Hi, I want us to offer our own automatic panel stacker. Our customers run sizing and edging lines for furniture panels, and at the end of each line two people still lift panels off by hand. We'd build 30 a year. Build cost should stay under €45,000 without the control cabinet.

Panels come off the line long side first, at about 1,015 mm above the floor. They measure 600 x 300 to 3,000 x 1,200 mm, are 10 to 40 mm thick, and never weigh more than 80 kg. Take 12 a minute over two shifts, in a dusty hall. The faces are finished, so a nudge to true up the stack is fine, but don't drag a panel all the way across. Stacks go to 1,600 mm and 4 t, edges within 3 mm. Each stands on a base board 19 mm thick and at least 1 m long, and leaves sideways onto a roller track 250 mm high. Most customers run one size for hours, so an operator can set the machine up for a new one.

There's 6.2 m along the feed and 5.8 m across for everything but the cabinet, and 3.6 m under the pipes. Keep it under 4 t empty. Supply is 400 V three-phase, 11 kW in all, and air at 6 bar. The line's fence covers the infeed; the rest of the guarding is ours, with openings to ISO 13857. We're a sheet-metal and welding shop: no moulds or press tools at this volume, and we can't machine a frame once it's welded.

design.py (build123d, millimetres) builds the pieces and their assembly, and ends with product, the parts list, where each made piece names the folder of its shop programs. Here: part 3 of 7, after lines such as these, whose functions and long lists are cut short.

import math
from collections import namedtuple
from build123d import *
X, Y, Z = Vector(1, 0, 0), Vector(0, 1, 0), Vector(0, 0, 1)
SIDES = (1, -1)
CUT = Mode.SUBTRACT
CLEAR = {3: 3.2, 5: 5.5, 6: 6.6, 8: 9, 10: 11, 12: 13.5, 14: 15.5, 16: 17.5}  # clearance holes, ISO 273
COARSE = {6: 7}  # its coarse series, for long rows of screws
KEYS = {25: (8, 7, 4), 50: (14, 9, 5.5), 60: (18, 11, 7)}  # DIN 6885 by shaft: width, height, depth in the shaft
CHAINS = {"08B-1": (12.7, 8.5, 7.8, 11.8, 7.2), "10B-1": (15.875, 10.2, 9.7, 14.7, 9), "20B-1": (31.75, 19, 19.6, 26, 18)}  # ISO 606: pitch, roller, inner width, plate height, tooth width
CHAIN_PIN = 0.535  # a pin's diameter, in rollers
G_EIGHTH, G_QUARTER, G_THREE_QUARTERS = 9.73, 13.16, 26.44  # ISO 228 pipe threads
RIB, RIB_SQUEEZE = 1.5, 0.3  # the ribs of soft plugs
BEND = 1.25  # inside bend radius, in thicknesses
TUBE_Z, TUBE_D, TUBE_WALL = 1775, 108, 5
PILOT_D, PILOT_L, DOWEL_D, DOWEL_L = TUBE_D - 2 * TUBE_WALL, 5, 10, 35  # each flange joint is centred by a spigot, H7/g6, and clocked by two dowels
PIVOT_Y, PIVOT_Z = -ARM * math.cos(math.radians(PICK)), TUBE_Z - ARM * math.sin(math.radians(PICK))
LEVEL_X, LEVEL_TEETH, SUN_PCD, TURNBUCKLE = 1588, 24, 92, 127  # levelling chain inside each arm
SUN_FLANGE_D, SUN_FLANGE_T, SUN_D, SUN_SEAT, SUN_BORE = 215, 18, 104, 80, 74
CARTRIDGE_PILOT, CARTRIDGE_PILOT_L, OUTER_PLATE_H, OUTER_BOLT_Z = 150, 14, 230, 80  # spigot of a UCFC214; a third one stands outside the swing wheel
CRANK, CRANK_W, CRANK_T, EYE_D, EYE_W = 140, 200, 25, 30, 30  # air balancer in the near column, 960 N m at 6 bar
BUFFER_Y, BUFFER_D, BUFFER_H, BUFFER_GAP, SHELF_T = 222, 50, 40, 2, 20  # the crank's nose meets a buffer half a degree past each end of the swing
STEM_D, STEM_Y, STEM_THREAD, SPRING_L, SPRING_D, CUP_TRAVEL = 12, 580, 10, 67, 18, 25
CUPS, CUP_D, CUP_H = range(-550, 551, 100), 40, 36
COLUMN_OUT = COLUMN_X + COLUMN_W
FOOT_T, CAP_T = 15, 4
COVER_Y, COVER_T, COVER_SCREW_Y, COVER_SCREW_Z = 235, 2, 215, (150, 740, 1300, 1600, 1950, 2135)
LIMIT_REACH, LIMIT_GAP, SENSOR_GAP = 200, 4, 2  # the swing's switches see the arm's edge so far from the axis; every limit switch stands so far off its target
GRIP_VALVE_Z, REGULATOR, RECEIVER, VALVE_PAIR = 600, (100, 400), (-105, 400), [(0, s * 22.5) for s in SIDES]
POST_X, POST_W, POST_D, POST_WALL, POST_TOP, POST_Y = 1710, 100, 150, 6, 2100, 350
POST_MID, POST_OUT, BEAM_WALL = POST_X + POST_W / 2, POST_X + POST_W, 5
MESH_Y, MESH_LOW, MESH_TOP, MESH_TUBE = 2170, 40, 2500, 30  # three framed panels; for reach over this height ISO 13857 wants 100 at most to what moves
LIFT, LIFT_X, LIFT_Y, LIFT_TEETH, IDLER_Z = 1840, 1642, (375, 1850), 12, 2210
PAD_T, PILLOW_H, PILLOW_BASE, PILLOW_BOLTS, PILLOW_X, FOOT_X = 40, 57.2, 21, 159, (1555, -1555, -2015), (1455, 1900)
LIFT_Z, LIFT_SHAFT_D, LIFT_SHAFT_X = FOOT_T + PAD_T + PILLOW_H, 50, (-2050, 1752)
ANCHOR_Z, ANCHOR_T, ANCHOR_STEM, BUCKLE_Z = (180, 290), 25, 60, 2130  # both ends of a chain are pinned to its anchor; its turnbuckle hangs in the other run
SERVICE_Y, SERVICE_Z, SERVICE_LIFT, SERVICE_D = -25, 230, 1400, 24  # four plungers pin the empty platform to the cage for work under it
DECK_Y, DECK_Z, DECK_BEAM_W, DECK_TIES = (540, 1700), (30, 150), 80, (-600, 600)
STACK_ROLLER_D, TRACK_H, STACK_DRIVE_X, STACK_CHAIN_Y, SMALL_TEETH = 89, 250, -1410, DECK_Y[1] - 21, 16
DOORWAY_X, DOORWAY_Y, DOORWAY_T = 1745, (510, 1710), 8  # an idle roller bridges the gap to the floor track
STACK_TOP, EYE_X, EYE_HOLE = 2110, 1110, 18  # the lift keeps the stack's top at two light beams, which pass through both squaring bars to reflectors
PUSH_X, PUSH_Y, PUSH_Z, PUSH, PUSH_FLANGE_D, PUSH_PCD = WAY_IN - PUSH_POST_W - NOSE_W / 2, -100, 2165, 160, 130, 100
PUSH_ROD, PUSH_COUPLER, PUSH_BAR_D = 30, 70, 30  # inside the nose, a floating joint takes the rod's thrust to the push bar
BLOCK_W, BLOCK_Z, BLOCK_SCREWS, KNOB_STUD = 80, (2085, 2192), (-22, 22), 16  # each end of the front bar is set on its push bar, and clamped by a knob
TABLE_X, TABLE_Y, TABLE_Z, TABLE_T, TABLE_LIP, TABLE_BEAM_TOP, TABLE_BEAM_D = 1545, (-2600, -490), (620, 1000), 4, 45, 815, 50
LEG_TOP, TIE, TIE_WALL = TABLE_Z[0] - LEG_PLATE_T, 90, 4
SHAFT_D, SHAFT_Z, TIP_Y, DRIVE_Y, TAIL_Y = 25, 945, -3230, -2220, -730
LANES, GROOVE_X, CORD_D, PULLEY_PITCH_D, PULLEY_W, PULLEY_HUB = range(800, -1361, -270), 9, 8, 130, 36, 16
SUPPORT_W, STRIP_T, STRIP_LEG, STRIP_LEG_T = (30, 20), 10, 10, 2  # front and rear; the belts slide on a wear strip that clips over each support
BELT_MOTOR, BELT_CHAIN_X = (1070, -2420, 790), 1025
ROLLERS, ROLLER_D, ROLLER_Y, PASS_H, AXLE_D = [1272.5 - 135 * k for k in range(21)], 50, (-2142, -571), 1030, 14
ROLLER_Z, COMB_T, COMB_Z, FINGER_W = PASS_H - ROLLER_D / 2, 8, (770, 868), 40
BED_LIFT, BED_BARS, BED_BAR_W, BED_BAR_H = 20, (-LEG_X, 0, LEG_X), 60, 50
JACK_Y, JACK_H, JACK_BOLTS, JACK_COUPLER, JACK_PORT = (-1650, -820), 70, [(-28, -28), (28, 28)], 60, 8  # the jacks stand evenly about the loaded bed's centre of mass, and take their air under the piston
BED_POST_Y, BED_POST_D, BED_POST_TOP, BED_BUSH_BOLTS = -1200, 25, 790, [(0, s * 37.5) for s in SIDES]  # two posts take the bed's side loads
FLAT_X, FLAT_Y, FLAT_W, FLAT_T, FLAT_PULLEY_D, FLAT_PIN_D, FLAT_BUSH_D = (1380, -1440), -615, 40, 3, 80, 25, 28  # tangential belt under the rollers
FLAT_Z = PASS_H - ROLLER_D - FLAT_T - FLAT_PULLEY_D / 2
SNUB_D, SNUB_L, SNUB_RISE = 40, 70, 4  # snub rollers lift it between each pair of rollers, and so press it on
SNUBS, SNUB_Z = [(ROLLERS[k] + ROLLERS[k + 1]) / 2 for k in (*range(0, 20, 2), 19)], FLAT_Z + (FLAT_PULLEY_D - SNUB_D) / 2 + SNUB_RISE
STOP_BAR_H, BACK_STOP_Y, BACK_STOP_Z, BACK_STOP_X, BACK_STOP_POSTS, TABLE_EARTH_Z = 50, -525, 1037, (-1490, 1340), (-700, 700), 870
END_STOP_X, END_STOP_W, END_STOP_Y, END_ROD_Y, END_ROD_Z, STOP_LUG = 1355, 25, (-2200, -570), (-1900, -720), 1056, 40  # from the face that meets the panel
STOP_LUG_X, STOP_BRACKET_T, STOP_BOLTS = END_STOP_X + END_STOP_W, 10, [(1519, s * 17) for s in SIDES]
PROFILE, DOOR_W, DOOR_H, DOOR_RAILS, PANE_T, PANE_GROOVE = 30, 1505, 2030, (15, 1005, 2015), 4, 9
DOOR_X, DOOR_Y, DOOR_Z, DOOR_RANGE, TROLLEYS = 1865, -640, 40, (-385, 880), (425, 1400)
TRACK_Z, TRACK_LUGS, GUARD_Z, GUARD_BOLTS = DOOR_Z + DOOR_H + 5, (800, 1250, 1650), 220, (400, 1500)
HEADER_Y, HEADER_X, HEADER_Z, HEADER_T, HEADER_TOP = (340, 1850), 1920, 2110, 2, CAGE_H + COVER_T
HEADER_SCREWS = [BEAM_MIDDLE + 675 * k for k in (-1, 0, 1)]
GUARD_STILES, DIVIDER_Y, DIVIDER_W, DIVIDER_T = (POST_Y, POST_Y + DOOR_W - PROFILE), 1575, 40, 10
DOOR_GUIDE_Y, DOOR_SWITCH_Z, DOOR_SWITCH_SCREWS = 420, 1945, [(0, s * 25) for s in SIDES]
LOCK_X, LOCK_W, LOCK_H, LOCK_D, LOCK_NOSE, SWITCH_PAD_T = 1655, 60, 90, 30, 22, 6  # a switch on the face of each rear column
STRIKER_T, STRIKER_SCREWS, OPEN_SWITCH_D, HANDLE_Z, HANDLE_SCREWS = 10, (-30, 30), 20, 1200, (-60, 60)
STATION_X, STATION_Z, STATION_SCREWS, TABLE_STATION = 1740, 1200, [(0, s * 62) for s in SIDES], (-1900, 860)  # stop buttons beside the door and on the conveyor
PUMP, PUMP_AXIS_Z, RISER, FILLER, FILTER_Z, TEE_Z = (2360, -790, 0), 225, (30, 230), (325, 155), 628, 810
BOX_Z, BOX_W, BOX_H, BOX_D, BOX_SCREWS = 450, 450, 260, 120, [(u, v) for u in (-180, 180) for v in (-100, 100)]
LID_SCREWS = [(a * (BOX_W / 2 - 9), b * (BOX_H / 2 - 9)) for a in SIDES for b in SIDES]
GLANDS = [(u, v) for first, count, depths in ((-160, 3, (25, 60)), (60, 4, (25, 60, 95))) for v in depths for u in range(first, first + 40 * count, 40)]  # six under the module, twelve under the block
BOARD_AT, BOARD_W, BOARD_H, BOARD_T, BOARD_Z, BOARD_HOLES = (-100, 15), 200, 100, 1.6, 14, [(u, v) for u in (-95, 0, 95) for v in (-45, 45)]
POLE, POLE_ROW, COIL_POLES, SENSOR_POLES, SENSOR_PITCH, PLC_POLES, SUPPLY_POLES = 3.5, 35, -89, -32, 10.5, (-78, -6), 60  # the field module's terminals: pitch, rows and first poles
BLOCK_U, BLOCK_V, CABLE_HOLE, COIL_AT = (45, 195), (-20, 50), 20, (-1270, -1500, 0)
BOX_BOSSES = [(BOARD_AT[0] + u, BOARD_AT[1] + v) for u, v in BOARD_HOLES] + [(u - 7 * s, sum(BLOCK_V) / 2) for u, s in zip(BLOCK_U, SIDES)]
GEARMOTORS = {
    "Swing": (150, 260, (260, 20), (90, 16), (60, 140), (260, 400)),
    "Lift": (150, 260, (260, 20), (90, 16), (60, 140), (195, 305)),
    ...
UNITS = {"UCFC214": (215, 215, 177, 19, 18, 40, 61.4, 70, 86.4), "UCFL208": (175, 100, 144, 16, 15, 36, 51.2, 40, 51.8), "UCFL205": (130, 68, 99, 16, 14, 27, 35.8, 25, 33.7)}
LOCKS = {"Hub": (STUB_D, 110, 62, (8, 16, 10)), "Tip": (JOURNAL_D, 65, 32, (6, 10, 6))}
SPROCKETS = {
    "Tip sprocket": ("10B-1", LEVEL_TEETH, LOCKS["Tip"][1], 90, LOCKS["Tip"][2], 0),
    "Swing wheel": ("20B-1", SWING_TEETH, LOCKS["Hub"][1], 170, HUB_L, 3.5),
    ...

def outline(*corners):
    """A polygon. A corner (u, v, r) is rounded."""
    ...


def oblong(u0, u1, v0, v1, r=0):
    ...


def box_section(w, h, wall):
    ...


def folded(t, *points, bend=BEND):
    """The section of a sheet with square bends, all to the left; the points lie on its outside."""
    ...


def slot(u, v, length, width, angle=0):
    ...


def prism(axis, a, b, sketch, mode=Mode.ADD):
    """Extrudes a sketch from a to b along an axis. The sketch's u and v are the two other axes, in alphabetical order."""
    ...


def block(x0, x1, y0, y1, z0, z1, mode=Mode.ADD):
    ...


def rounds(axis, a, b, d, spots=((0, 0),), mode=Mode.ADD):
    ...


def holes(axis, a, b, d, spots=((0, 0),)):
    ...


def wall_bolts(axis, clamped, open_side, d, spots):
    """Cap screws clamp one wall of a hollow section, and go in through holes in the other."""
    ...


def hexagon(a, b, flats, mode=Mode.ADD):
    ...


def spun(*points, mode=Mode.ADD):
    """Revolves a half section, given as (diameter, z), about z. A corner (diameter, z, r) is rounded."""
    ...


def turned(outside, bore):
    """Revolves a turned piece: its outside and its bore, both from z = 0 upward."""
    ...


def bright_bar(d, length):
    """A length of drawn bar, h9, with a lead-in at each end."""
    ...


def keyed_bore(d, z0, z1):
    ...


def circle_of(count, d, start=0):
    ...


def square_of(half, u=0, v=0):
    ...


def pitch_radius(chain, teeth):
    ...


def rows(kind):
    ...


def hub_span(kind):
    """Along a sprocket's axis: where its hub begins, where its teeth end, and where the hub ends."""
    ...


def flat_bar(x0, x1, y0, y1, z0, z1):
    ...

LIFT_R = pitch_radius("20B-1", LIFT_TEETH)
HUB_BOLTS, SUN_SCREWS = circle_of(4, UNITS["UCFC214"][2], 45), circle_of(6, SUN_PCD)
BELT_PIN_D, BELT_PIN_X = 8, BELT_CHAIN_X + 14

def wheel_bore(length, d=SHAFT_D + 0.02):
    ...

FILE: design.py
def make_bed_bar():
    with BuildPart() as bar:
        prism("y", *ROLLER_Y, box_section(BED_BAR_W, BED_BAR_H, 3))
        wall_bolts("z", -BED_BAR_H / 2, BED_BAR_H / 2, 10, [(0, y) for y in JACK_Y])
        wall_bolts("z", -BED_BAR_H / 2, BED_BAR_H / 2, 8, [(u, BED_POST_Y + v) for u, v in BED_BUSH_BOLTS])
        holes("z", -BED_BAR_H / 2, 0, BED_POST_D + 7, [(0, BED_POST_Y)])
    return bar.part


def flat_pulley_profile(*bore):
    end, rim = FLAT_W + 10, FLAT_PULLEY_D + 5
    return [(rim - 1, 0), (rim, 0.5), (rim, 4), (FLAT_PULLEY_D, 4), (FLAT_PULLEY_D, end - 4), (rim, end - 4), (rim, end - 0.5), (rim - 1, end)], wheel_bore(end, *bore)


def make_flat_pulley():
    with BuildPart() as pulley:
        turned(*flat_pulley_profile())
        keyed_bore(SHAFT_D, 0, FLAT_W + 10)
        holes("x", 0, FLAT_PULLEY_D, 8, [(0, FLAT_W / 2 + 5)])
    return pulley.part


def make_flat_idler():
    """It runs on a pressed bush."""
    with BuildPart() as pulley:
        turned(*flat_pulley_profile(FLAT_BUSH_D))
    return pulley.part


def make_back_stop():
    """Catches a panel that overruns; it reaches down to the belts' level."""
    with BuildPart() as tube:
        prism("x", *BACK_STOP_X, box_section(40, STOP_BAR_H, 3))
        wall_bolts("y", 20, -20, 8, [(x, 0) for x in BACK_STOP_POSTS])
    return tube.part


def make_stop_post():
    with BuildPart() as bar:
        block(-25, 25, 0, 10, TABLE_BEAM_TOP, BACK_STOP_Z + STOP_BAR_H / 2)
        holes("y", 0, 10, 8, [(0, BACK_STOP_Z)])
        holes("y", 0, 10, 6, [(0, TABLE_EARTH_Z)])
    return bar.part


END_STOP_WALL = 3


def make_end_stop():
    """Its two rods are nutted to the rear wall, through holes in the face."""
    half = END_STOP_W / 2
    with BuildPart() as tube:
        prism("y", *END_STOP_Y, box_section(END_STOP_W, STOP_BAR_H, END_STOP_WALL))
        holes("x", 0, half, CLEAR[8], [(y, 0) for y in END_ROD_Y])
        holes("x", -half, 0, 22, [(y, 0) for y in END_ROD_Y])
    return tube.part


def make_stop_lug():
    """Clamps a rod of the end stop."""
    half = STOP_LUG / 2
    with BuildPart() as lug:
        block(0, STOP_LUG, -half, half, TABLE_Z[1] + STOP_BRACKET_T - END_ROD_Z, half)
        holes("x", 0, STOP_LUG, STEM_D + 0.5)
        holes("z", 0, half, 8, [(half, 0)])
    return lug.part


def make_stop_bracket():
    """For the longest panels it is turned end for end on its two screws, which brings the stop out to the arms."""
    with BuildPart() as plate:
        prism("z", 0, STOP_BRACKET_T, oblong(STOP_LUG_X - 10, TABLE_X, -32, 32, 5))
        holes("z", 0, STOP_BRACKET_T, CLEAR[10], STOP_BOLTS)
    return plate.part


# Door and far guard


def door_profile(axis, a, b):
    """Aluminium profile 30 x 30 with a groove for a pane on two sides, a screw port and two voids; u lies across the door."""
    half, groove = PROFILE / 2, PANE_T / 2 + 0.25
    prism(axis, a, b, oblong(-half, half, -half, half, 1.5))
    for s in SIDES:
        prism(axis, a, b, oblong(-groove, groove, s * (half - PANE_GROOVE), s * half), CUT)
        prism(axis, a, b, oblong(s * 5.5, s * (half - 2.5), 2.5 - half, half - 2.5, 1), CUT)
    holes(axis, a, b, 5)


def make_door_stile():
    with BuildPart() as stile:
        door_profile("z", 0, DOOR_H)
        holes("y", -PROFILE / 2, PROFILE / 2, CLEAR[6], [(0, z) for z in DOOR_RAILS])
    return stile.part


def make_lock_stile():
    with BuildPart() as stile:
        add(make_door_stile())
        holes("x", -PROFILE / 2, PROFILE / 2, CLEAR[6], [(0, z + v - DOOR_Z) for z, screws in ((DOOR_SWITCH_Z, STRIKER_SCREWS), (HANDLE_Z, HANDLE_SCREWS)) for v in screws])
    return stile.part


def make_striker():
    with BuildPart() as plate:
        block(-STRIKER_T, 0, -PROFILE / 2, PROFILE / 2, -42, 42)
        holes("x", -STRIKER_T, 0, 6, [(0, z) for z in STRIKER_SCREWS])
    return plate.part


def make_striker_tube():
    """The guard lock shoots its bolt into it when the door is shut, and the open switch senses it when the door is wide open."""
    length = DOOR_X - PROFILE / 2 - STRIKER_T - LOCK_X - LOCK_W / 2 - LOCK_NOSE - SENSOR_GAP
    with BuildPart() as tube:
        rounds("z", 0, length, LOCK_NOSE)
        holes("z", 0, length, LOCK_NOSE - 6)
    return tube.part


def make_guard_stile():
    with BuildPart() as stile:
        add(make_door_stile())
        holes("x", 0, PROFILE / 2, CLEAR[6], [(0, z) for z in GUARD_BOLTS])
        holes("x", -PROFILE / 2, PROFILE / 4, 11, [(0, z) for z in GUARD_BOLTS])  # the heads go through to the last wall
    return stile.part


def rail_threads():
    holes("y", PROFILE, PROFILE + 24, 6)
    holes("y", DOOR_W - PROFILE - 24, DOOR_W - PROFILE, 6)


def make_door_rail():
    with BuildPart() as rail:
        door_profile("y", PROFILE, DOOR_W - PROFILE)
        rail_threads()
    return rail.part


DIVIDER_AT = DIVIDER_Y - POST_Y + PROFILE / 2  # along the guard


def make_guard_rail():
    with BuildPart() as rail:
        add(make_door_rail())
        holes("x", -PROFILE / 2, 0, CLEAR[6], [(DIVIDER_AT, 0)])
        holes("x", -PROFILE / 4, PROFILE / 2, 11, [(DIVIDER_AT, 0)])  # the head goes through to the last wall
    return rail.part


def make_divider():
    """It backs the far guard's clear pane."""
    with BuildPart() as bar:
        block(-DIVIDER_T, 0, -DIVIDER_W / 2, DIVIDER_W / 2, DOOR_RAILS[1] - PROFILE / 2, DOOR_H)
        holes("x", -DIVIDER_T, 0, 6, [(0, z) for z in DOOR_RAILS[1:]])
    return bar.part


def make_door_head():
    """A solid profile with one groove, since the door hangs on its two threads."""
    half, groove = PROFILE / 2, PANE_T / 2 + 0.25
    with BuildPart() as rail:
        prism("y", PROFILE, DOOR_W - PROFILE, oblong(-half, half, -half, half, 1.5))
        block(-groove, groove, 0, DOOR_W, -half, PANE_GROOVE - half, CUT)
        rail_threads()
        holes("z", half - 15, half, 8, [(0, y) for y in TROLLEYS])
    return rail.part


def pane(low, high):
    """It stands on its groove's floor, with room to grow in the warmth."""
    floor, room = PROFILE / 2 - PANE_GROOVE, 1.2
    with BuildPart() as sheet:
        block(-PANE_T / 2, PANE_T / 2, PROFILE / 2 + floor + room, DOOR_W - PROFILE / 2 - floor - room, low + floor, high - floor - 2 * room)
    return sheet.part


def make_lower_pane():
    return pane(*DOOR_RAILS[:2])


def make_upper_pane():
    return pane(*DOOR_RAILS[1:])


def make_header():
    with BuildPart() as sheet:
        prism("y", HEADER_Y[0] + HEADER_T, HEADER_Y[1] - HEADER_T, folded(HEADER_T, (-30, HEADER_Z), (0, HEADER_Z), (0, HEADER_TOP + HEADER_T), (POST_X + 20 - HEADER_X, HEADER_TOP + HEADER_T)))
        holes("z", HEADER_TOP, HEADER_TOP + HEADER_T, COARSE[6], [(POST_MID - HEADER_X, y) for y in HEADER_SCREWS])
    return sheet.part


def make_header_end():
    r = (BEND + 1) * HEADER_T
    with BuildPart() as sheet:
        prism("y", 0, HEADER_T, outline((POST_OUT + 2 - HEADER_X, HEADER_Z), (0, HEADER_Z, r), (0, HEADER_TOP + HEADER_T, r), (POST_OUT + 2 - HEADER_X, HEADER_TOP + HEADER_T)))
    return sheet.part


def make_door_guide():
    """Keeps the door's foot from swinging out."""
    return flat_bar(0, 10, -40, 40, FOOT_T, DOOR_Z + 28)


# Bought parts

HEADS = {  # by thread: across (flats), height, key
    "ISO4017": {8: (13, 5.3, 0), 10: (16, 6.4, 0), 12: (18, 7.5, 0), 14: (21, 8.8, 0), 16: (24, 10, 0)},
    "ISO4762": {3: (5.5, 3, 2.5), 5: (8.5, 5, 4), 6: (10, 6, 5), 8: (13, 8, 6), 10: (16, 10, 8), 12: (18, 12, 10)},
    "ISO7380": {5: (9.5, 2.75, 3), 6: (10.5, 3.3, 4), 8: (14, 4.4, 5), 10: (17.5, 5.5, 6)},
}
NUTS = {  # by thread: across flats, height of the hexagon, height in all
    "ISO4032": {5: (8, 4.7, 4.7), 12: (18, 10.8, 10.8)},
    "ISO4035": {12: (18, 6, 6)},
    "ISO7040": {10: (16, 8.4, 11.4), 12: (18, 10.8, 14.4), 14: (21, 12.8, 17)},
}
WASHER_T, LUG_T = 3, 1


def make_fastener(code):
    standard, size = code.split(" M")
    d, length = (int(v) for v in (size + "x0").split("x")[:2])
    with BuildPart() as part:
        if standard in NUTS:
            across, flats, height = NUTS[standard][d]
            hexagon(0, flats, across)
            rounds("z", 0, height, 0.9 * across)
            holes("z", 0, height, d)
            return part.part
        spun((0, -length), (d - 1.2, -length), (d, 0.6 - length), (d, 0), (0, 0))
        if standard == "ISO4026":
            hexagon(-d / 2, 0, d / 2, CUT)
            return part.part
        across, height, key = HEADS[standard][d]
        if standard == "ISO4017":
            hexagon(0, height, across)
        else:
            crown = (across - 0.2 * height, 0.9 * height) if standard == "ISO4762" else (0.6 * across, 0.2 * height)
            spun((0, 0), (across, 0), (across, crown[1]), (crown[0], height), (0, height))
            hexagon(0.45 * height, height, key, CUT)
    return part.part


def make_washer():
    with BuildPart() as washer:
        spun((17, 0), (30, 0), (30, WASHER_T), (17, WASHER_T))
    return washer.part


def make_earth_lug():
    with BuildPart() as lug:
        rounds("z", 0, LUG_T, 12)
        block(-3.5, 3.5, -22, 0, 0, LUG_T)
        rounds("y", -22, -11, 6, [(0, 3)])
        holes("z", 0, LUG_T, 6.4)
    return lug.part


def make_flange_nut():
    with BuildPart() as nut:
        spun((0, 0), (17.9, 0), (17.9, 1.2), (13, 2.6), (0, 2.6))
        hexagon(0, 8, 13)
        holes("z", 0, 8, 8)
    return nut.part


def make_panel_nut():
    with BuildPart() as nut:
        hexagon(0, 7, 28)
        holes("z", 0, 7, 22)
    return nut.part


def make_key(shaft, length):
    """A parallel key, lying where it does on a shaft along z."""
    width, height, depth = KEYS[shaft]
    with BuildPart() as key:
        prism("y", shaft / 2 - depth, shaft / 2 - depth + height, slot(0, 0, length, width, 90))
    return key.part


def make_dowel():
    with BuildPart() as dowel:
        bright_bar(DOWEL_D, DOWEL_L)
    return dowel.part


def make_bush(bore, d, length):
    with BuildPart() as bush:
        turned([(d - 1, 0), (d, 0.5), (d, length - 0.5), (d - 1, length)], [(bore + 0.6, 0), (bore, 0.3), (bore, length - 0.3), (bore + 0.6, length)])
    return bush.part


def make_lock(kind):
    """It slides in loose. Its screws, with their heads toward +z, then draw two cones together and so make a press fit on shaft and hub; it is drawn tightened."""
    bore, d, length, (count, head, height) = LOCKS[kind]
    with BuildPart() as lock:
        rounds("z", -length / 2, length / 2, d + 0.04)
        holes("z", -length / 2, length / 2, bore - 0.06)
        rounds("z", length / 2, length / 2 + height, head, circle_of(count, (bore + d) / 2))
    return lock.part


def make_buffer():
    with BuildPart() as buffer:
        spun((0, 2 - SHELF_T), (10, 2 - SHELF_T), (10, 0), (BUFFER_D, 0), (BUFFER_D, BUFFER_H, 5), (0, BUFFER_H))
    return buffer.part


PLUNGER_THREAD = 36


def make_plunger():
    """With its pin drawn back and resting; let go, the pin stands out by 16."""
    with BuildPart() as plunger:
        spun((0, -PLUNGER_THREAD), (SERVICE_D - 3, -PLUNGER_THREAD), (SERVICE_D, 1.5 - PLUNGER_THREAD), (SERVICE_D, 0), (20, 0), (20, 30), (40, 38), (40, 50, 4), (0, 50))
        hexagon(0, 12, 27)
    return plunger.part


def make_coupler(d, across, length):
    """A floating joint, which passes a piston rod's thrust and no side load: a stud below z = 0, a thread in the other end."""
    with BuildPart() as coupler:
        spun((0, -1.5 * d), (d, -1.5 * d), (d, 0), (1.6 * d, 0), (1.6 * d, 0.25 * length), (across, 0.25 * length), (across, length), (0, length))
        holes("z", length - 2.5 * d, length, d)
    return coupler.part


def make_reflector():
    """Its prisms face -z, in the hole that it is glued into."""
    with BuildPart() as reflector:
        spun((0, -6), (EYE_HOLE - 1, -6), (EYE_HOLE - 0.2, -5), (EYE_HOLE - 0.2, 0), (EYE_HOLE + 2, 0), (EYE_HOLE + 2, 3), (0, 3))
    return reflector.part


def make_bed_bush():
    """Its ball tilts with the bed; the mounting face lies on z = 0."""
    with BuildPart() as bush:
        prism("z", -20, 0, slot(0, 0, 100, 26, 90))
        rounds("z", -25, 0, 52)
        holes("z", -25, 0, BED_POST_D + 0.1)
        holes("z", -20, 0, 8, BED_BUSH_BOLTS)
    return bush.part


def make_handle():
    with BuildPart() as handle:
        prism("x", -9, 9, folded(12, (HANDLE_SCREWS[1] + 6, 0), (HANDLE_SCREWS[1] + 6, 45), (HANDLE_SCREWS[0] - 6, 45), (HANDLE_SCREWS[0] - 6, 0), bend=1))
        holes("z", 0, 14, 6, [(0, y) for y in HANDLE_SCREWS])
    return handle.part


def make_unit_housing(unit):
    length, width, spacing, hole, flange, hub, _, _, ring = UNITS[unit]
    with BuildPart() as housing:
        if length == width:
            spun((0, -CARTRIDGE_PILOT_L), (CARTRIDGE_PILOT - 2, -CARTRIDGE_PILOT_L), (CARTRIDGE_PILOT, 1 - CARTRIDGE_PILOT_L), (CARTRIDGE_PILOT, 0), (length, 0), (length, flange), (0, flange))
            holes("z", 0, flange, hole, HUB_BOLTS)
        else:
            ear, cos = (length - spacing) / 2, (width - length + spacing) / spacing
            sin = math.sqrt(1 - cos * cos)
            rounds("z", 0, flange, width)
            rounds("z", 0, flange, 2 * ear, circle_of(2, spacing))
            for s in SIDES:
                prism("z", 0, flange, outline(*[(s * (u + r * cos), way * r * sin) for u, r, way in ((0, width / 2, 1), (spacing / 2, ear, 1), (spacing / 2, ear, -1), (0, width / 2, -1))]))
            holes("z", 0, flange, hole, circle_of(2, spacing))
        across = min(width - 2, 140)
        spun((0, flange), (across, flange), (across - 6, hub), (ring + 14, hub), (ring + 14, hub - 3), (0, hub - 3))
        rounds("y", 0, across / 2 + 7, 6, [(0, (flange + hub) / 2)])  # grease nipple
        holes("z", -CARTRIDGE_PILOT_L, hub, ring + 0.1)
        holes("z", hub / 2 - 5.05, hub / 2 + 5.05, ring + 12.1)
    return housing.part


def grub_size(bore):
    return 6 if bore < 40 else 8 if bore < 50 else 10


def make_unit_ring(unit):
    *_, hub, height, bore, ring = UNITS[unit]
    with BuildPart() as part:
        rounds("z", 2, height, ring)
        rounds("z", hub / 2 - 5, hub / 2 + 5, ring + 12)
        spun((0, 2), (bore + 1.5, 2), (bore + 0.02, 2.75), (bore + 0.02, height - 0.75), (bore + 1.5, height), (0, height), mode=CUT)
        holes("x", 0, ring / 2, grub_size(bore), [(0, (hub + height) / 2)])
    return part.part


def make_pillow_housing():
    with BuildPart() as housing:
        block(-30, 30, -103, 103, -PILLOW_H, PILLOW_BASE - PILLOW_H)
        block(-19, 19, -57, 57, -PILLOW_H, 0)
        rounds("x", -19, 19, 113.8)
        holes("z", -PILLOW_H, 0, 20, [(0, s * PILLOW_BOLTS / 2) for s in SIDES])
        holes("x", -30, 30, 62.6)
        holes("x", -5.05, 5.05, 78.1)
    return housing.part


PILLOW_GRUB = -26


def make_pillow_ring():
    with BuildPart() as ring:
        rounds("x", -32.6, 19, 62.5)
        rounds("x", -5, 5, 78)
        holes("x", -33, 19, LIFT_SHAFT_D)
        holes("z", 0, 32, grub_size(LIFT_SHAFT_D), [(PILLOW_GRUB, 0)])
    return ring.part


def toothed(chain, teeth):
    """A sprocket's outline, with a gap on +u."""
    pitch, roller = CHAINS[chain][:2]
    r, seat = pitch_radius(chain, teeth), 0.51 * roller
    with BuildSketch(mode=Mode.PRIVATE) as gap:
        with BuildLine():
            ThreePointArc((r - 0.5 * seat, 0.866 * seat), (r - seat, 0), (r - 0.5 * seat, -0.866 * seat))
            Polyline((r - 0.5 * seat, -0.866 * seat), (r + 0.3 * pitch, -0.866 * seat - 0.577 * (0.3 * pitch + 0.5 * seat)), (r + 0.3 * pitch, 0.866 * seat + 0.577 * (0.3 * pitch + 0.5 * seat)), (r - 0.5 * seat, 0.866 * seat))
        make_face()
    with BuildSketch() as wheel:
        Circle(r + 0.15 * pitch)
        with PolarLocations(0, teeth):
            add(gap.sketch, mode=CUT)
    return wheel.sketch


def hub_screw(kind):
    """Where a sprocket's set screw lies along its axis."""
    return sum(hub_span(kind)[1:]) / 2 + 2


def make_sprocket(kind, fixed=True):
    """Teeth centred on z = 0, hub toward +z. If it is fixed by them: keyway on +y, set screw on +x."""
    chain, teeth, bore, hub, *_ = SPROCKETS[kind]
    half, (start, _, end) = CHAINS[chain][4] / 2, hub_span(kind)
    with BuildPart() as wheel:
        for z in rows(kind):
            prism("z", z - half, z + half, toothed(chain, teeth))
        rounds("z", start, end, hub)
        holes("z", start, end, bore)
        if fixed:
            holes("x", 0, hub / 2, grub_size(bore), [(0, hub_screw(kind))])
        if fixed and bore in KEYS:
            keyed_bore(bore, start, end)
    return wheel.part


def make_pinned_sprocket():
    with BuildPart() as wheel:
        add(make_sprocket("Light sprocket", False))
        holes("y", -SHAFT_D, SHAFT_D, BELT_PIN_D, [(0, BELT_PIN_X - BELT_CHAIN_X)])
    return wheel.part


def make_spring_pin():
    with BuildPart() as pin:
        rounds("z", -22.5, 22.5, BELT_PIN_D + 0.1)
        holes("z", -22.5, 22.5, BELT_PIN_D - 3)
    return pin.part

def make_sun_sprocket():
    half = CHAINS["10B-1"][4] / 2
    with BuildPart() as wheel:
        prism("z", -half, half, toothed("10B-1", LEVEL_TEETH))
        holes("z", -half, half, SUN_SEAT)
        holes("z", -half, half, CLEAR[6], SUN_SCREWS)
    return wheel.part


def loop(*wheels):
    """The area that a taut band encloses on its way round wheels (centre, radius), counter-clockwise. A wheel outside the band has a negative radius."""
    pairs = list(zip(wheels, wheels[1:] + wheels[:1]))
    leaves = [math.degrees(math.atan2((b - a).Y, (b - a).X) - math.acos((r - next_r) / (b - a).length)) for (a, r), (b, next_r) in pairs]
    with BuildSketch() as sketch:
        with BuildLine():
            arcs = []
            for k, (centre, r) in enumerate(wheels):
                wrap = (leaves[k] - leaves[k - 1]) % math.copysign(360, r)
                arcs.append(ThreePointArc(*[centre + Vector(r, 0).rotate(Axis.Z, leaves[k - 1] + share * wrap) for share in (0, 0.5, 1)]))
            for arc, after in zip(arcs, arcs[1:] + arcs[:1]):
                Line(arc @ 1, after @ 0)
        make_face()
    return sketch.sketch


def make_chain(chain, teeth, y, z, far_teeth, gaps=(), buckles=()):
    """A roller chain round a sprocket at the origin and one at (y, z). It is open between each pair of pins in `gaps`, and has a turnbuckle between each pair in `buckles`."""
    pitch, roller, inner, plate, _ = CHAINS[chain]
    far, r1, r2 = Vector(y, z), pitch_radius(chain, teeth), pitch_radius(chain, far_teeth)
    way, open_by = math.degrees(math.atan2(z, y)), math.degrees(math.acos((r1 - r2) / far.length))
    wraps = []
    for centre, r, count, start, end in ((Vector(), r1, teeth, way + open_by, way + 360 - open_by), (far, r2, far_teeth, way - open_by, way + open_by)):
        seats = range(math.ceil(start * count / 360 - 1e-6), math.floor(end * count / 360 + 1e-6) + 1)
        wraps.append([centre + Vector(r, 0).rotate(Axis.Z, 360 * k / count) for k in seats])
    rollers = wraps[0] + wraps[1]
    for a, b in ((wraps[0][-1], wraps[1][0]), (wraps[1][-1], wraps[0][0])):
        links = round((b - a).length / pitch)
        rollers += [a + (b - a) * k / links for k in range(1, links)]
    rollers = [p for p in rollers if all((p - a).length + (p - b).length > (b - a).length + 2 * plate for a, b in (*gaps, *buckles))]
    wide = inner / 2
    with BuildPart() as part:
        for s in SIDES:
            prism("x", s * wide, s * 0.9 * inner, loop((Vector(), r1 + plate / 2), (far, r2 + plate / 2)))
        prism("x", -2 * wide, 2 * wide, loop((Vector(), r1 - plate / 2), (far, r2 - plate / 2)), CUT)
        rounds("x", -wide, wide, roller, [(p.X, p.Y) for p in rollers])
        for k, (a, b) in enumerate((*gaps, *buckles)):
            length = (b - a).length
            with Locations(Plane((0, (a + b).X / 2, (a + b).Y / 2), x_dir=X, z_dir=(0, (b - a).X, (b - a).Y))):
                Box(4 * wide, 2 * plate, length - plate, mode=CUT)
                if k >= len(gaps):
                    Cylinder(0.4 * inner, length)
                    Cylinder(0.7 * inner, length / 2)
            rounds("x", -wide, wide, CHAIN_PIN * roller, [(p.X, p.Y) for p in (a, b)])
    return part.part


def make_levelling_chain():
    """A turnbuckle in each run sets the tension, and the head's level."""
    far = Vector(PIVOT_Y, PIVOT_Z - TUBE_Z)
    way = far.normalized()
    middles = [far / 2 + way.rotate(Axis.Z, 90 * s) * pitch_radius("10B-1", LEVEL_TEETH) for s in SIDES]
    return make_chain("10B-1", LEVEL_TEETH, far.X, far.Y, LEVEL_TEETH, buckles=[[middle + way * s * TURNBUCKLE / 2 for s in SIDES] for middle in middles])


def make_lift_chain():
    """The turnbuckle lies in the loaded run, so taking up its stretch also levels that corner."""
    ends, buckle = [Vector(-LIFT_R, z - LIFT_Z) for z in ANCHOR_Z], [Vector(LIFT_R, z - LIFT_Z) for z in (BUCKLE_Z - TURNBUCKLE, BUCKLE_Z)]
    return make_chain("20B-1", LIFT_TEETH, 0, IDLER_Z - LIFT_Z, LIFT_TEETH, [ends], [buckle])


def make_wear_strip(span, width):
    """A channel whose legs spring over its support."""
    half = width / 2
    with BuildPart() as strip:
        prism("y", *span, oblong(-half - STRIP_LEG_T, half + STRIP_LEG_T, -STRIP_LEG, STRIP_T, 1))
        block(0.02 - half, half - 0.02, *span, -STRIP_LEG, 0, CUT)
    return strip.part


def make_round_belt(span):
    with BuildPart() as belt:
        with BuildSketch(Plane.XZ):
            with Locations((0, PULLEY_PITCH_D / 2)):
                Circle(CORD_D / 2)
        sweep(path=(Plane.YZ * loop((Vector(), PULLEY_PITCH_D / 2), (Vector(span, 0), PULLEY_PITCH_D / 2))).wire())
    return belt.part


def make_flat_belt():
    """From the drive pulley it runs under each roller and over each snub roller, to the idler."""
    top = sorted([(x, ROLLER_Z, -ROLLER_D / 2 - FLAT_T) for x in ROLLERS] + [(x, SNUB_Z, SNUB_D / 2) for x in SNUBS] + [(x, FLAT_Z, FLAT_PULLEY_D / 2) for x in FLAT_X], reverse=True)
    with BuildPart() as belt:
        for t, mode in ((FLAT_T, Mode.ADD), (0, CUT)):
            prism("y", -FLAT_W / 2, FLAT_W / 2, loop(*[(Vector(x, z), r + t) for x, z, r in top]), mode)
    return belt.part


def make_gearbox(kind):
    """Mounting face on z = 0, output along +z."""
    half, depth, (flange, neck), (bolts, thread), (shaft, _), _ = GEARMOTORS[kind]
    with BuildPart() as box:
        rounds("z", -neck, 0, flange) if flange > 2.83 * bolts + 2 * thread else prism("z", -neck, 0, oblong(-bolts - 25, bolts + 25, -bolts - 25, bolts + 25, 20))
        prism("z", -neck - depth, -neck, oblong(-half, half, -half, half, half * (0.95 if kind == "Belt" else 0.3)))
        holes("z", -3 * thread, 0, thread, square_of(bolts))
        holes("z", -neck - 40, 0, shaft + 0.1)
        holes("z", -neck - 60.05, -neck - 39.95, half + 0.1)
    return box.part


def make_output(kind):
    half, _, (_, neck), _, (shaft, length), _ = GEARMOTORS[kind]
    width, height, depth = KEYS[shaft]
    with BuildPart() as output:
        rounds("z", -neck - 40, length, shaft)
        rounds("z", -neck - 60, -neck - 40, half)
        prism("y", 0, shaft / 2 - depth + height, slot(0, length / 2 + 7, length - 20, width, 90))
    return output.part


def motor_seat(kind):
    """Where the motor stands on its gearbox: in line on the belt drive, else on its +x side."""
    half, depth, (_, neck), *_ = GEARMOTORS[kind]
    return Location(Plane((0, 0, -neck - depth), x_dir=X, z_dir=-Z) if kind == "Belt" else Plane((half, 0, -neck - depth / 2), x_dir=Y, z_dir=X)) * Rot(0, 0, 180)


def finned_motor(d, length):
    """A finned motor along z with its terminal box on +y, and a fan cowl."""
    rounds("z", 0, 14, d)
    with BuildSketch(mode=Mode.PRIVATE) as fins:
        Circle(0.42 * d)
        with PolarLocations(0.42 * d, 24):
            Rectangle(0.14 * d, 0.025 * d)
    prism("z", 14, 0.68 * length, fins.sketch)
    spun((0, 0.68 * length), (d, 0.68 * length), (d, length - 0.12 * d), (0.92 * d, length - 0.04 * d), (0.78 * d, length), (0, length))
    prism("y", 0.3 * d, 0.75 * d, oblong(-0.28 * d, 0.28 * d, 22, 22 + 0.56 * d, 8))


def make_motor(kind):
    with BuildPart() as motor:
        finned_motor(*GEARMOTORS[kind][5])
    return motor.part


def make_brake(kind):
    """The spring-applied brake on the motor's rear end, with the encoder behind it."""
    d, length = GEARMOTORS[kind][5]
    with BuildPart() as brake:
        spun((0, length), (0.75 * d, length), (0.75 * d, length + 60), (0.7 * d, length + 66), (58, length + 66), (58, length + 110), (0, length + 110))
    return brake.part


def cylinder_room(bore, rod, low, high, end):
    holes("z", low, high, bore + 0.1)
    holes("z", high, end, rod + 0.1)


def eye(z):
    rounds("x", -EYE_W / 2, EYE_W / 2, 2 * EYE_D + 6, [(0, z)])
    holes("x", -EYE_W / 2, EYE_W / 2, EYE_D, [(0, z)])


BALANCER_ROD = 600  # eye to the middle of the piston


def make_balancer_barrel():
    with BuildPart() as barrel:
        spun((0, 60), (135, 60), (135, 105), (131, 105), (131, 405), (135, 405), (135, 450), (60, 450), (60, 475), (0, 475))
        block(-EYE_W / 2, EYE_W / 2, -25, 25, 20, 60)
        eye(0)
        cylinder_room(125, 32, 115, 405, 475)
    return barrel.part


def make_balancer_rod():
    with BuildPart() as rod:
        rounds("z", -BALANCER_ROD - 20, 20 - BALANCER_ROD, 125)
        rounds("z", -BALANCER_ROD, -45, 32)
        rounds("z", -45, -20, 28)
        eye(0)
    return rod.part


def make_receiver():
    """Makes the balancer a closed air spring; the mounting face lies on z = 0."""
    with BuildPart() as vessel:
        block(-20, 20, -40, 40, 0, 24)
        holes("z", 0, 18, 8, VALVE_PAIR)
        with Locations(Plane((0, 0, 100), z_dir=Y)):
            Cylinder(80, 560)
        fillet([edge for edge in vessel.edges().filter_by(GeomType.CIRCLE) if abs(edge.center().Y) > 270], 45)
        rounds("y", 0, 305, 30, [(0, 100)])
    return vessel.part


PUSH_PISTON = -205, -180  # drawn back


def make_push_cylinder():
    with BuildPart() as barrel:
        spun((0, -240), (26, -240), (26, -222), (70, -222), (78, -214), (78, -175), (70, -175), (70, -45), (78, -45), (78, -12), (PUSH_FLANGE_D - 10, -12), (PUSH_FLANGE_D - 10, 0), (0, 0))
        holes("z", -12, 0, CLEAR[8], circle_of(4, PUSH_PCD, 45))
        block(-46, -34, -4, 4, *PUSH_PISTON)  # reed switch
        cylinder_room(63, 20, PUSH_PISTON[0], PUSH_PISTON[1] + PUSH, 0)
    return barrel.part


def make_push_rod():
    with BuildPart() as rod:
        rounds("z", *PUSH_PISTON, 63)
        rounds("z", PUSH_PISTON[1], PUSH_ROD, 20)
        rounds("z", PUSH_ROD, PUSH_ROD + 28, 16)
    return rod.part


def make_clamp_knob():
    """Its stud's tip lies on z = 0."""
    with BuildPart() as knob:
        spun((0, 0), (10, 0), (10, KNOB_STUD), (30, KNOB_STUD), (34, KNOB_STUD + 6), (80, KNOB_STUD + 6, 3), (80, KNOB_STUD + 19, 6), (0, KNOB_STUD + 19))
    return knob.part


JACK_ROD = COMB_Z[0] - LEG_TOP - JACK_COUPLER


def make_jack_barrel():
    with BuildPart() as barrel:
        prism("z", 0, JACK_H, oblong(-39, 39, -39, 39, 10))
        holes("z", 0, 28, 8, JACK_BOLTS)
        for z in (22, 22 + BED_LIFT):
            block(39, 44, -12, 12, z - 3, z + 3)  # reed switches
        cylinder_room(63, 20, 35 - BED_LIFT, 50, JACK_H)
    return barrel.part


def make_jack_rod():
    with BuildPart() as rod:
        rounds("z", 35, 50, 63)
        rounds("z", 50, JACK_ROD, 20)
        holes("z", JACK_ROD - 20, JACK_ROD, 10)
    return rod.part


def make_roller_axle(length, d, thread):
    """With a collar for each of its two ball bearings."""
    with BuildPart() as axle:
        rounds("z", 0, length, d)
        for z in (20, length - 32):
            rounds("z", z, z + 12, d + 12)
        holes("z", 0, 22, thread)
        holes("z", length - 22, length, thread)
    return axle.part


def roller_bore(length, d):
    holes("z", 0, length, d + 0.1)
    for z in (20, length - 32):
        holes("z", z - 0.05, z + 12.05, d + 12.1)


ROLLER_L, STACK_ROLLER_L, DOORWAY_L = (b - a for a, b in (ROLLER_Y, DECK_Y, DOORWAY_Y))


def make_plain_roller(d, length, wall, axle):
    with BuildPart() as roller:
        spun((0, 5), (d - 4, 5), (d, 7), (d, length - 7), (d - 4, length - 5), (0, length - 5))
        holes("z", 40, length - 40, d - 2 * wall)
        roller_bore(length, axle)
    return roller.part


def make_stack_roller():
    teeth, end = STACK_CHAIN_Y - DECK_Y[0], STACK_ROLLER_L - 40
    with BuildPart() as roller:
        spun((0, 5), (STACK_ROLLER_D - 4, 5), (STACK_ROLLER_D, 7), (STACK_ROLLER_D, end), (46, end), (46, STACK_ROLLER_L - 5), (0, STACK_ROLLER_L - 5))
        prism("z", teeth - 3.6, teeth + 3.6, toothed("08B-1", SMALL_TEETH))
        holes("z", 40, end - 10, STACK_ROLLER_D - 6)
        roller_bore(STACK_ROLLER_L, 20)
    return roller.part


def make_snub_axle():
    with BuildPart() as axle:
        spun((0, 22), (8, 22), (8, 0), (22, 0), (22, 18), (15, 18), (15, 39), (27, 39), (27, 49), (15, 49), (15, SNUB_L), (0, SNUB_L))
    return axle.part


def make_snub_roller():
    with BuildPart() as roller:
        spun((15.1, 20), (SNUB_D, 20), (SNUB_D, SNUB_L - 2), (15.1, SNUB_L - 2), (15.1, 49.05), (27.1, 49.05), (27.1, 38.95), (15.1, 38.95))
    return roller.part


def make_cup():
    """A bellows cup with its G1/8 fitting; the hexagon seats on z = 0."""
    with BuildPart() as cup:
        spun((4, 7.5), (G_EIGHTH, 7.5), (G_EIGHTH, 0), (16, 0), (16, -11), (CUP_D - 3, -18), (22, -25), (CUP_D, -CUP_H), (CUP_D - 4, -CUP_H), (4, -22))
    return cup.part


def make_feed_fitting():
    with BuildPart() as fitting:
        spun((5, -5), (G_EIGHTH, -5), (G_EIGHTH, 0), (15, 0), (15, 14), (12, 14), (12, 20), (8.2, 20), (8.2, 6), (5, 6))
    return fitting.part


TEE_RISE, TEE_REACH = 24, 24


def make_manifold_tee():
    with BuildPart() as tee:
        spun((0, -7), (G_QUARTER, -7), (G_QUARTER, 0), (18, 0), (18, 7), (12, 7), (12, TEE_RISE), (0, TEE_RISE))
        rounds("y", -TEE_REACH, TEE_REACH, 14, [(0, TEE_RISE)])
        holes("y", -TEE_REACH, TEE_REACH, 8.2, [(0, TEE_RISE)])
        holes("z", -7, TEE_RISE, 7)
    return tee.part


ELBOW_RISE, ELBOW_REACH = 36, 85


def make_hose_elbow():
    with BuildPart() as elbow:
        spun((0, -10), (G_THREE_QUARTERS, -10), (G_THREE_QUARTERS, 0), (38, 0), (38, ELBOW_RISE + 14), (28, ELBOW_RISE + 21), (0, ELBOW_RISE + 21))
        rounds("y", -45, 0, 36, [(0, ELBOW_RISE)])
        rounds("y", -ELBOW_REACH, -45, 40, [(0, ELBOW_RISE)])
        holes("y", -ELBOW_REACH, 0, 22, [(0, ELBOW_RISE)])
        holes("z", -10, ELBOW_RISE + 8, 20)
    return elbow.part


def make_tube_plug(w, h, wall, back, r):
    """A soft plug with two ribs, which the tube squeezes by a fifth."""
    def inside(grown):
        return oblong(wall - w / 2 - grown, w / 2 - wall + grown, wall - h / 2 - grown, h / 2 - back + grown, max(r + grown, 0))

    with BuildPart() as plug:
        prism("z", 0, 4, oblong(-w / 2, w / 2, -h / 2, h / 2, 3))
        prism("z", -12, 0, inside(RIB_SQUEEZE - RIB))
        for z in (-10, -5):
            prism("z", z, z + 2, inside(RIB_SQUEEZE))
    return plug.part


def make_lever(d, stud, reach):
    """A clamping lever whose stud's tip lies on z = 0."""
    with BuildPart() as lever:
        rounds("z", 0, stud, d)
        rounds("z", stud, stud + 16, d + 8)
        prism("y", -3.5, 3.5, outline((0, stud + 8), (reach, stud + 17), (reach, stud + 22), (0, stud + 15)))
    return lever.part


def make_knob():
    with BuildPart() as knob:
        spun((0, -14), (8, -14), (8, 0), (18, 0), (18, 72), (50, 76), (50, 90), (0, 90))
    return knob.part


def make_valve(w, h, d, spots):
    """A solenoid valve block with its coil; the mounting face lies on z = 0."""
    with BuildPart() as valve:
        prism("z", 0, d, oblong(-w / 2, w / 2, -h / 2, h / 2, 4))
        block(-15, 15, -h / 2 - 45, -h / 2, 5, 35)
        holes("z", 0, 18, 8, spots)
    return valve.part


def make_regulator():
    """Knob above, filter bowl below, gauge in front; the mounting face lies on z = 0."""
    with BuildPart() as regulator:
        prism("z", 0, 50, oblong(-25, 25, -33, 33, 4))
        rounds("y", 33, 80, 36, [(0, 27)])
        rounds("y", -125, -33, 42, [(0, 27)])
        rounds("z", 50, 72, 42)
        holes("z", 0, 18, 8, VALVE_PAIR)
    return regulator.part


def make_sensor():
    with BuildPart() as barrel:
        rounds("z", -40, 0, 12)
    return barrel.part


def make_column_switch(rise):
    """Its nose, on +x, lies `rise` above its back."""
    with BuildPart() as switch:
        prism("z", 0, LOCK_D, oblong(-LOCK_W / 2, LOCK_W / 2, -LOCK_H / 2, LOCK_H / 2, 4))
        prism("x", LOCK_W / 2, LOCK_W / 2 + LOCK_NOSE, oblong(-24, 24, 0, 2 * rise, 4))
        holes("z", 0, LOCK_D, CLEAR[5], DOOR_SWITCH_SCREWS)
    return switch.part


def make_open_switch(rise):
    """It senses the striker's tube, which stops `rise` off the post."""
    with BuildPart() as switch:
        prism("z", 0, OPEN_SWITCH_D, oblong(-25, 25, -35, 35, 4))
        rounds("z", OPEN_SWITCH_D, rise - LOCK_NOSE / 2 - SENSOR_GAP, 30)
        holes("z", 0, OPEN_SWITCH_D, CLEAR[5], DOOR_SWITCH_SCREWS)
    return switch.part


def make_beacon():
    with BuildPart() as beacon:
        spun((0, -14), (22, -14), (22, 0), (70, 0), (70, 25), (60, 25), (54, 85), (36, 98), (0, 100))
    return beacon.part


TRACK_Y = DOOR_Y + DOOR_RANGE[0] + TROLLEYS[0] - 40, DOOR_Y + DOOR_RANGE[1] + TROLLEYS[1] + 40
TRACK_BRACKETS = [(s * COVER_SCREW_Y, COLUMN_OUT + COVER_T) for s in SIDES] + [(y, POST_OUT) for y in TRACK_LUGS]


def make_door_track():
    """A closed track with end stops, and wall brackets packed out to column and beam."""
    bolt = COVER_SCREW_Z[-1] - TRACK_Z
    with BuildPart() as track:
        block(-17, 17, TRACK_Y[0] - 10, TRACK_Y[1] + 10, 0, 32)
        block(-14, 14, *TRACK_Y, 3, 29, CUT)
        block(-5, 5, *TRACK_Y, 0, 3, CUT)
        for y, wall in TRACK_BRACKETS:
            block(wall - DOOR_X, 10, y - 15, y + 15, 32, 38)
            block(wall - DOOR_X, wall - DOOR_X + 6, y - 15, y + 15, 38, bolt + 12)
            holes("x", wall - DOOR_X, wall - DOOR_X + 6, COARSE[6], [(y, bolt)])
    return track.part


def make_trolley():
    with BuildPart() as trolley:
        block(-4.8, 4.8, -40, 40, 5, 24)
        for s in SIDES:
            rounds("x", s * 4.8, s * 13.8, 25.6, [(-26, 15.8), (26, 15.8)])
        rounds("z", -18, 5, 8)
    return trolley.part


def make_mesh(width, top, pitch, wire):
    low, high, count = MESH_LOW + 10, top - 10, int((width - wire) / pitch)
    upright = [Solid.make_box(wire, wire, high - low, Plane(((k - count / 2) * pitch - wire / 2, 0, low))) for k in range(count + 1)]
    level = [Solid.make_box(width, wire, wire, Plane((-width / 2, wire, z))) for z in range(low + 10, high, pitch)]
    return Part(upright + level)


def make_pump_body():
    """A rotary vane pump with its oil separator beside it; the motor's flange lies on y = 0."""
    with BuildPart() as body:
        prism("y", 0, 460, oblong(-120, 122, 70, 385, 40))
        prism("y", 60, 560, oblong(126, 400, 45, 385, 18))
        prism("y", 54, 60, oblong(146, 384, 135, 362, 10))
        rounds("y", 50, 54, 10, [(x, z) for x in (158, 265, 372) for z in (147, 350)] + [(158, 248), (372, 248)])
        block(-100, 200, 40, 440, 30, 72)
        rounds("z", 0, 46, 60, [(-60, 80), (-60, 400), (300, 110), (300, 510)])
        prism("z", 385, 393, oblong(146, 262, 80, 300, 10))
        rounds("z", 385, 391, 85, [FILLER])
        rounds("z", 385, 490, 74, [RISER])
    return body.part


def make_filler_cap():
    with BuildPart() as cap:
        spun((0, 391), (80, 391), (80, 402, 3), (36, 402), (32, 408), (0, 408))
    return cap.part


def make_pump_motor():
    with BuildPart() as motor:
        finned_motor(235, 330)
        rounds("z", 0, 14, 280)
        rounds("z", 14, 22, 17, circle_of(4, 256, 45))  # flange bolts
        prism("y", 168, 180, oblong(-69, 69, 19, 157, 10))  # the terminal box's lid, with its screws and a blank plug
        rounds("y", 180, 183, 9, square_of(56, 0, 88))
        rounds("z", 150, 159, 28, [(0, 136)])
        holes("z", 326, 330, 11, [(u, v) for u in range(-75, 76, 15) for v in range(-75, 76, 15) if max(abs(u), abs(v)) > 25 and math.hypot(u, v) < 82])
        holes("z", 324, 330, 12)
    return motor.part


def make_pump_riser():
    """Filter head, tee with two hose tails, and gauge."""
    with BuildPart() as riser:
        spun((0, 490), (70, 490), (70, 520), (62, 520), (62, 735), (56, 735), (56, 860), (44, 860), (44, 875), (0, 875))
        rounds("x", -42, 38, 190, [(0, FILTER_Z)])
        rounds("x", -125, 0, 52, [(0, TEE_Z)])
        rounds("y", -75, 75, 46, [(-115, TEE_Z)])
        rounds("x", 0, 45, 16, [(0, TEE_Z)])
        rounds("x", 45, 75, 64, [(0, TEE_Z)])
        rounds("x", 38, 205, 105, [(0, FILTER_Z)])  # filter cartridge
    return riser.part


def make_filter_bowl():
    with BuildPart() as bowl:
        spun((180, 0), (176, 175), (140, 198), (0, 198), (0, 194), (138, 194), (168, 173), (172, 0))
    return bowl.part


def make_pump_knob():
    with BuildPart() as knob:
        spun((0, 0), (30, 0), (30, 12), (56, 14), (56, 58), (0, 58))
    return knob.part


def make_box():
    """The terminal box, open toward +z, with bosses for the field module and the lid, and glands in its -y wall."""
    w, h = BOX_W / 2, BOX_H / 2
    with BuildPart() as box:
        prism("z", 0, BOX_D, oblong(-w, w, -h, h, 8))
        prism("z", 4, BOX_D, oblong(4 - w, w - 4, 4 - h, h - 4, 4), CUT)
        rounds("z", 4, BOX_D, 14, LID_SCREWS)
        rounds("z", 4, BOARD_Z, 7, BOX_BOSSES)
        rounds("y", -h - 25, -h, 28, GLANDS)
        holes("y", -h - 25, 4 - h, 19, GLANDS)
        holes("z", BOX_D - 16, BOX_D, 5, LID_SCREWS)
        holes("z", BOARD_Z - 9, BOARD_Z, 3, BOX_BOSSES)
        holes("z", 0, 4, CLEAR[5], BOX_SCREWS)
    return box.part


def make_terminal_block():
    """Two decks of 4 mm2 terminals on a 35 mm rail, EN 60715, where the motor, brake and safety cables meet the trunk cables."""
    middle = sum(BLOCK_V) / 2
    with BuildPart() as terminals:
        block(BLOCK_U[0] - 12, BLOCK_U[1] + 12, middle - 17.5, middle + 17.5, BOARD_Z, BOARD_Z + BOARD_T)
        block(*BLOCK_U, *BLOCK_V, BOARD_Z, 86)
        holes("z", BOARD_Z, BOARD_Z + BOARD_T, CLEAR[3], BOX_BOSSES[-2:])
    return terminals.part


def make_field_module():
    """An interface module with two rows of spring terminals: the field's on -y, the cabinet's on +y."""
    with BuildPart() as module:
        prism("z", 0, BOARD_T, oblong(-BOARD_W / 2, BOARD_W / 2, -BOARD_H / 2, BOARD_H / 2))
        for s in SIDES:
            block(8 - BOARD_W / 2, BOARD_W / 2 - 2, s * (POLE_ROW - 7), s * (POLE_ROW + 3), BOARD_T, 14)
        block(10 - BOARD_W / 2, BOARD_W / 2 - 10, -20, 20, BOARD_T, 24)
        holes("z", 0, BOARD_T, CLEAR[3], BOARD_HOLES)
    return module.part


def make_trunk_plug():
    with BuildPart() as hood:
        prism("z", 0, 45, oblong(-38, 38, -60, 60, 6))
        rounds("x", -70, -38, 32, [(0, 22.5)])
    return hood.part


def make_grommet(hole, wall):
    """The wall lies in its groove, below z = 0."""
    with BuildPart() as grommet:
        spun((hole - 5, -wall - 2), (hole - 1, -wall - 2), (hole + 2.5, -wall), (hole, -wall), (hole, 0), (hole + 5, 0), (hole + 3, 2), (hole - 5, 2))
    return grommet.part


def make_box_lid():
    with BuildPart() as lid:
        prism("z", 0, 4, oblong(-BOX_W / 2, BOX_W / 2, -BOX_H / 2, BOX_H / 2, 8))
        holes("z", 0, 4, CLEAR[5], LID_SCREWS)
    return lid.part


STATION_H, STATION_FOOT = 53, 4


def make_station():
    """A box for two buttons, with a foot above and below it."""
    with BuildPart() as box:
        prism("z", 0, STATION_H, oblong(-34, 34, -53, 53, 5))
        prism("z", 0, STATION_FOOT, slot(0, 0, 144, 20, 90))
        holes("z", 0, STATION_FOOT, CLEAR[5], STATION_SCREWS)
    return box.part


def make_stop_button():
    with BuildPart() as button:
        spun((0, 0), (30, 0), (30, 11), (22, 11), (22, 20), (40, 20), (40, 32), (24, 39), (0, 39))
    return button.part


def make_push_button():
    with BuildPart() as button:
        spun((0, 0), (30, 0), (30, 11), (23, 11), (23, 9), (0, 9))
    return button.part


# Placing

FASTENERS = {  # screws in tapped holes go in with medium thread locker
    "Cover screw": "ISO7380 M6x10", "Panel screw": "ISO7380 M10x16", "Beam screw": "ISO4762 M12x20", "Mesh screw": "ISO4762 M6x16", "Drive plate bolt": "ISO4017 M16x45",
    "Hub bolt": "ISO4017 M16x45", "Outer hub bolt": "ISO4017 M16x35", "Sun screw": "ISO4762 M6x20", "Tube bolt": "ISO4017 M12x40", "Flange bolt": "ISO4017 M12x55", "Flange nut": "ISO7040 M12", "Arm screw": "ISO7380 M5x10",
    "Tip bolt": "ISO4017 M14x40", "Tip nut": "ISO7040 M14", "Keeper screw": "ISO4017 M10x20", "Large motor bolt": "ISO4017 M16x45", "Small motor screw": "ISO4762 M8x25",
    "Journal screw": "ISO4762 M10x30", "Cross bar screw": "ISO4762 M10x16", "Corner bolt": "ISO4762 M12x250", "Corner nut": "ISO7040 M12",
    "Pillow bolt": "ISO4017 M16x45", "Shoe screw": "ISO4762 M8x35", "Stack roller bolt": "ISO4017 M10x25",
    "Way screw": "ISO4762 M8x16", "Way seat screw": "ISO4762 M8x30", "Way stop": "ISO4762 M8x12", "Cylinder screw": "ISO4762 M8x20", "Valve screw": "ISO7380 M8x20",
    "Block screw": "ISO4762 M8x20", "Push shoe screw": "ISO7380 M6x45", "Shell screw": "ISO7380 M6x12", "Lock screw": "ISO4762 M5x35",
    "Leg bolt": "ISO4017 M12x25", "Leg nut": "ISO4032 M12", "Bearing bolt": "ISO4017 M14x30", "Side bearing bolt": "ISO4017 M14x40", "Side bearing nut": "ISO7040 M14",
    "Grid screw": "ISO7380 M10x30", "Seat screw": "ISO7380 M8x12", "Bridge screw": "ISO4762 M8x12", "Jack screw": "ISO4762 M8x20", "Bed screw": "ISO4762 M10x25", "Bush screw": "ISO4762 M8x20",
    "Roller screw": "ISO7380 M8x20", "Stop screw": "ISO4762 M8x12", "Frame screw": "ISO7380 M6x45", "Stile screw": "ISO7380 M6x40", "Guard screw": "ISO4762 M6x10", "Track screw": "ISO4762 M6x16",
    "Switch screw": "ISO4762 M5x25", "Station screw": "ISO4762 M5x12", "Box screw": "ISO4762 M5x12", "Box nut": "ISO4032 M5", "Lid screw": "ISO4762 M5x16", "Board screw": "ISO4762 M3x8",
    "Bracket screw": "ISO7380 M10x30", "Bracket nut": "ISO7040 M10", "Sensor nut": "ISO4035 M12x1", "Earth screw": "ISO4762 M6x10", "Hood screw": "ISO7380 M6x10",
    "Small grub": "ISO4026 M6x6", "Medium grub": "ISO4026 M8x8", "Large grub": "ISO4026 M10x10", "Pulley grub": "ISO4026 M6x12", "Light grub": "ISO4026 M6x10",
    "Hub grub": "ISO4026 M10x20", "Pinion grub": "ISO4026 M10x10", "Flat pulley grub": "ISO4026 M8x20",
}
COPIES = {}  # by name: its kind, its place, its body and its box
Copy = namedtuple("Copy", "kind place body box")


def lay(kind, piece, places, body="frame"):
    """The copies of a piece, on one body or each on its own."""
    laid = [place * piece for place in places]
    for k, (place, shape) in enumerate(zip(places, laid)):
        COPIES[f"{kind}-{k + 1}"] = Copy(kind, place, body if isinstance(body, str) else body[k], shape.bounding_box(optimal=False))
    return laid


def fit(kind, places, body="frame"):
    return lay(kind, make_fastener(FASTENERS[kind]), places, body)


def aim(at, z, x=None):
    return Location(Plane(at, x_dir=x, z_dir=z))


def along_x(x, y, z, s):
    """The axis points to the side s, and the keyway is on top."""
    return aim((x, y, z), X * s, Y * s)
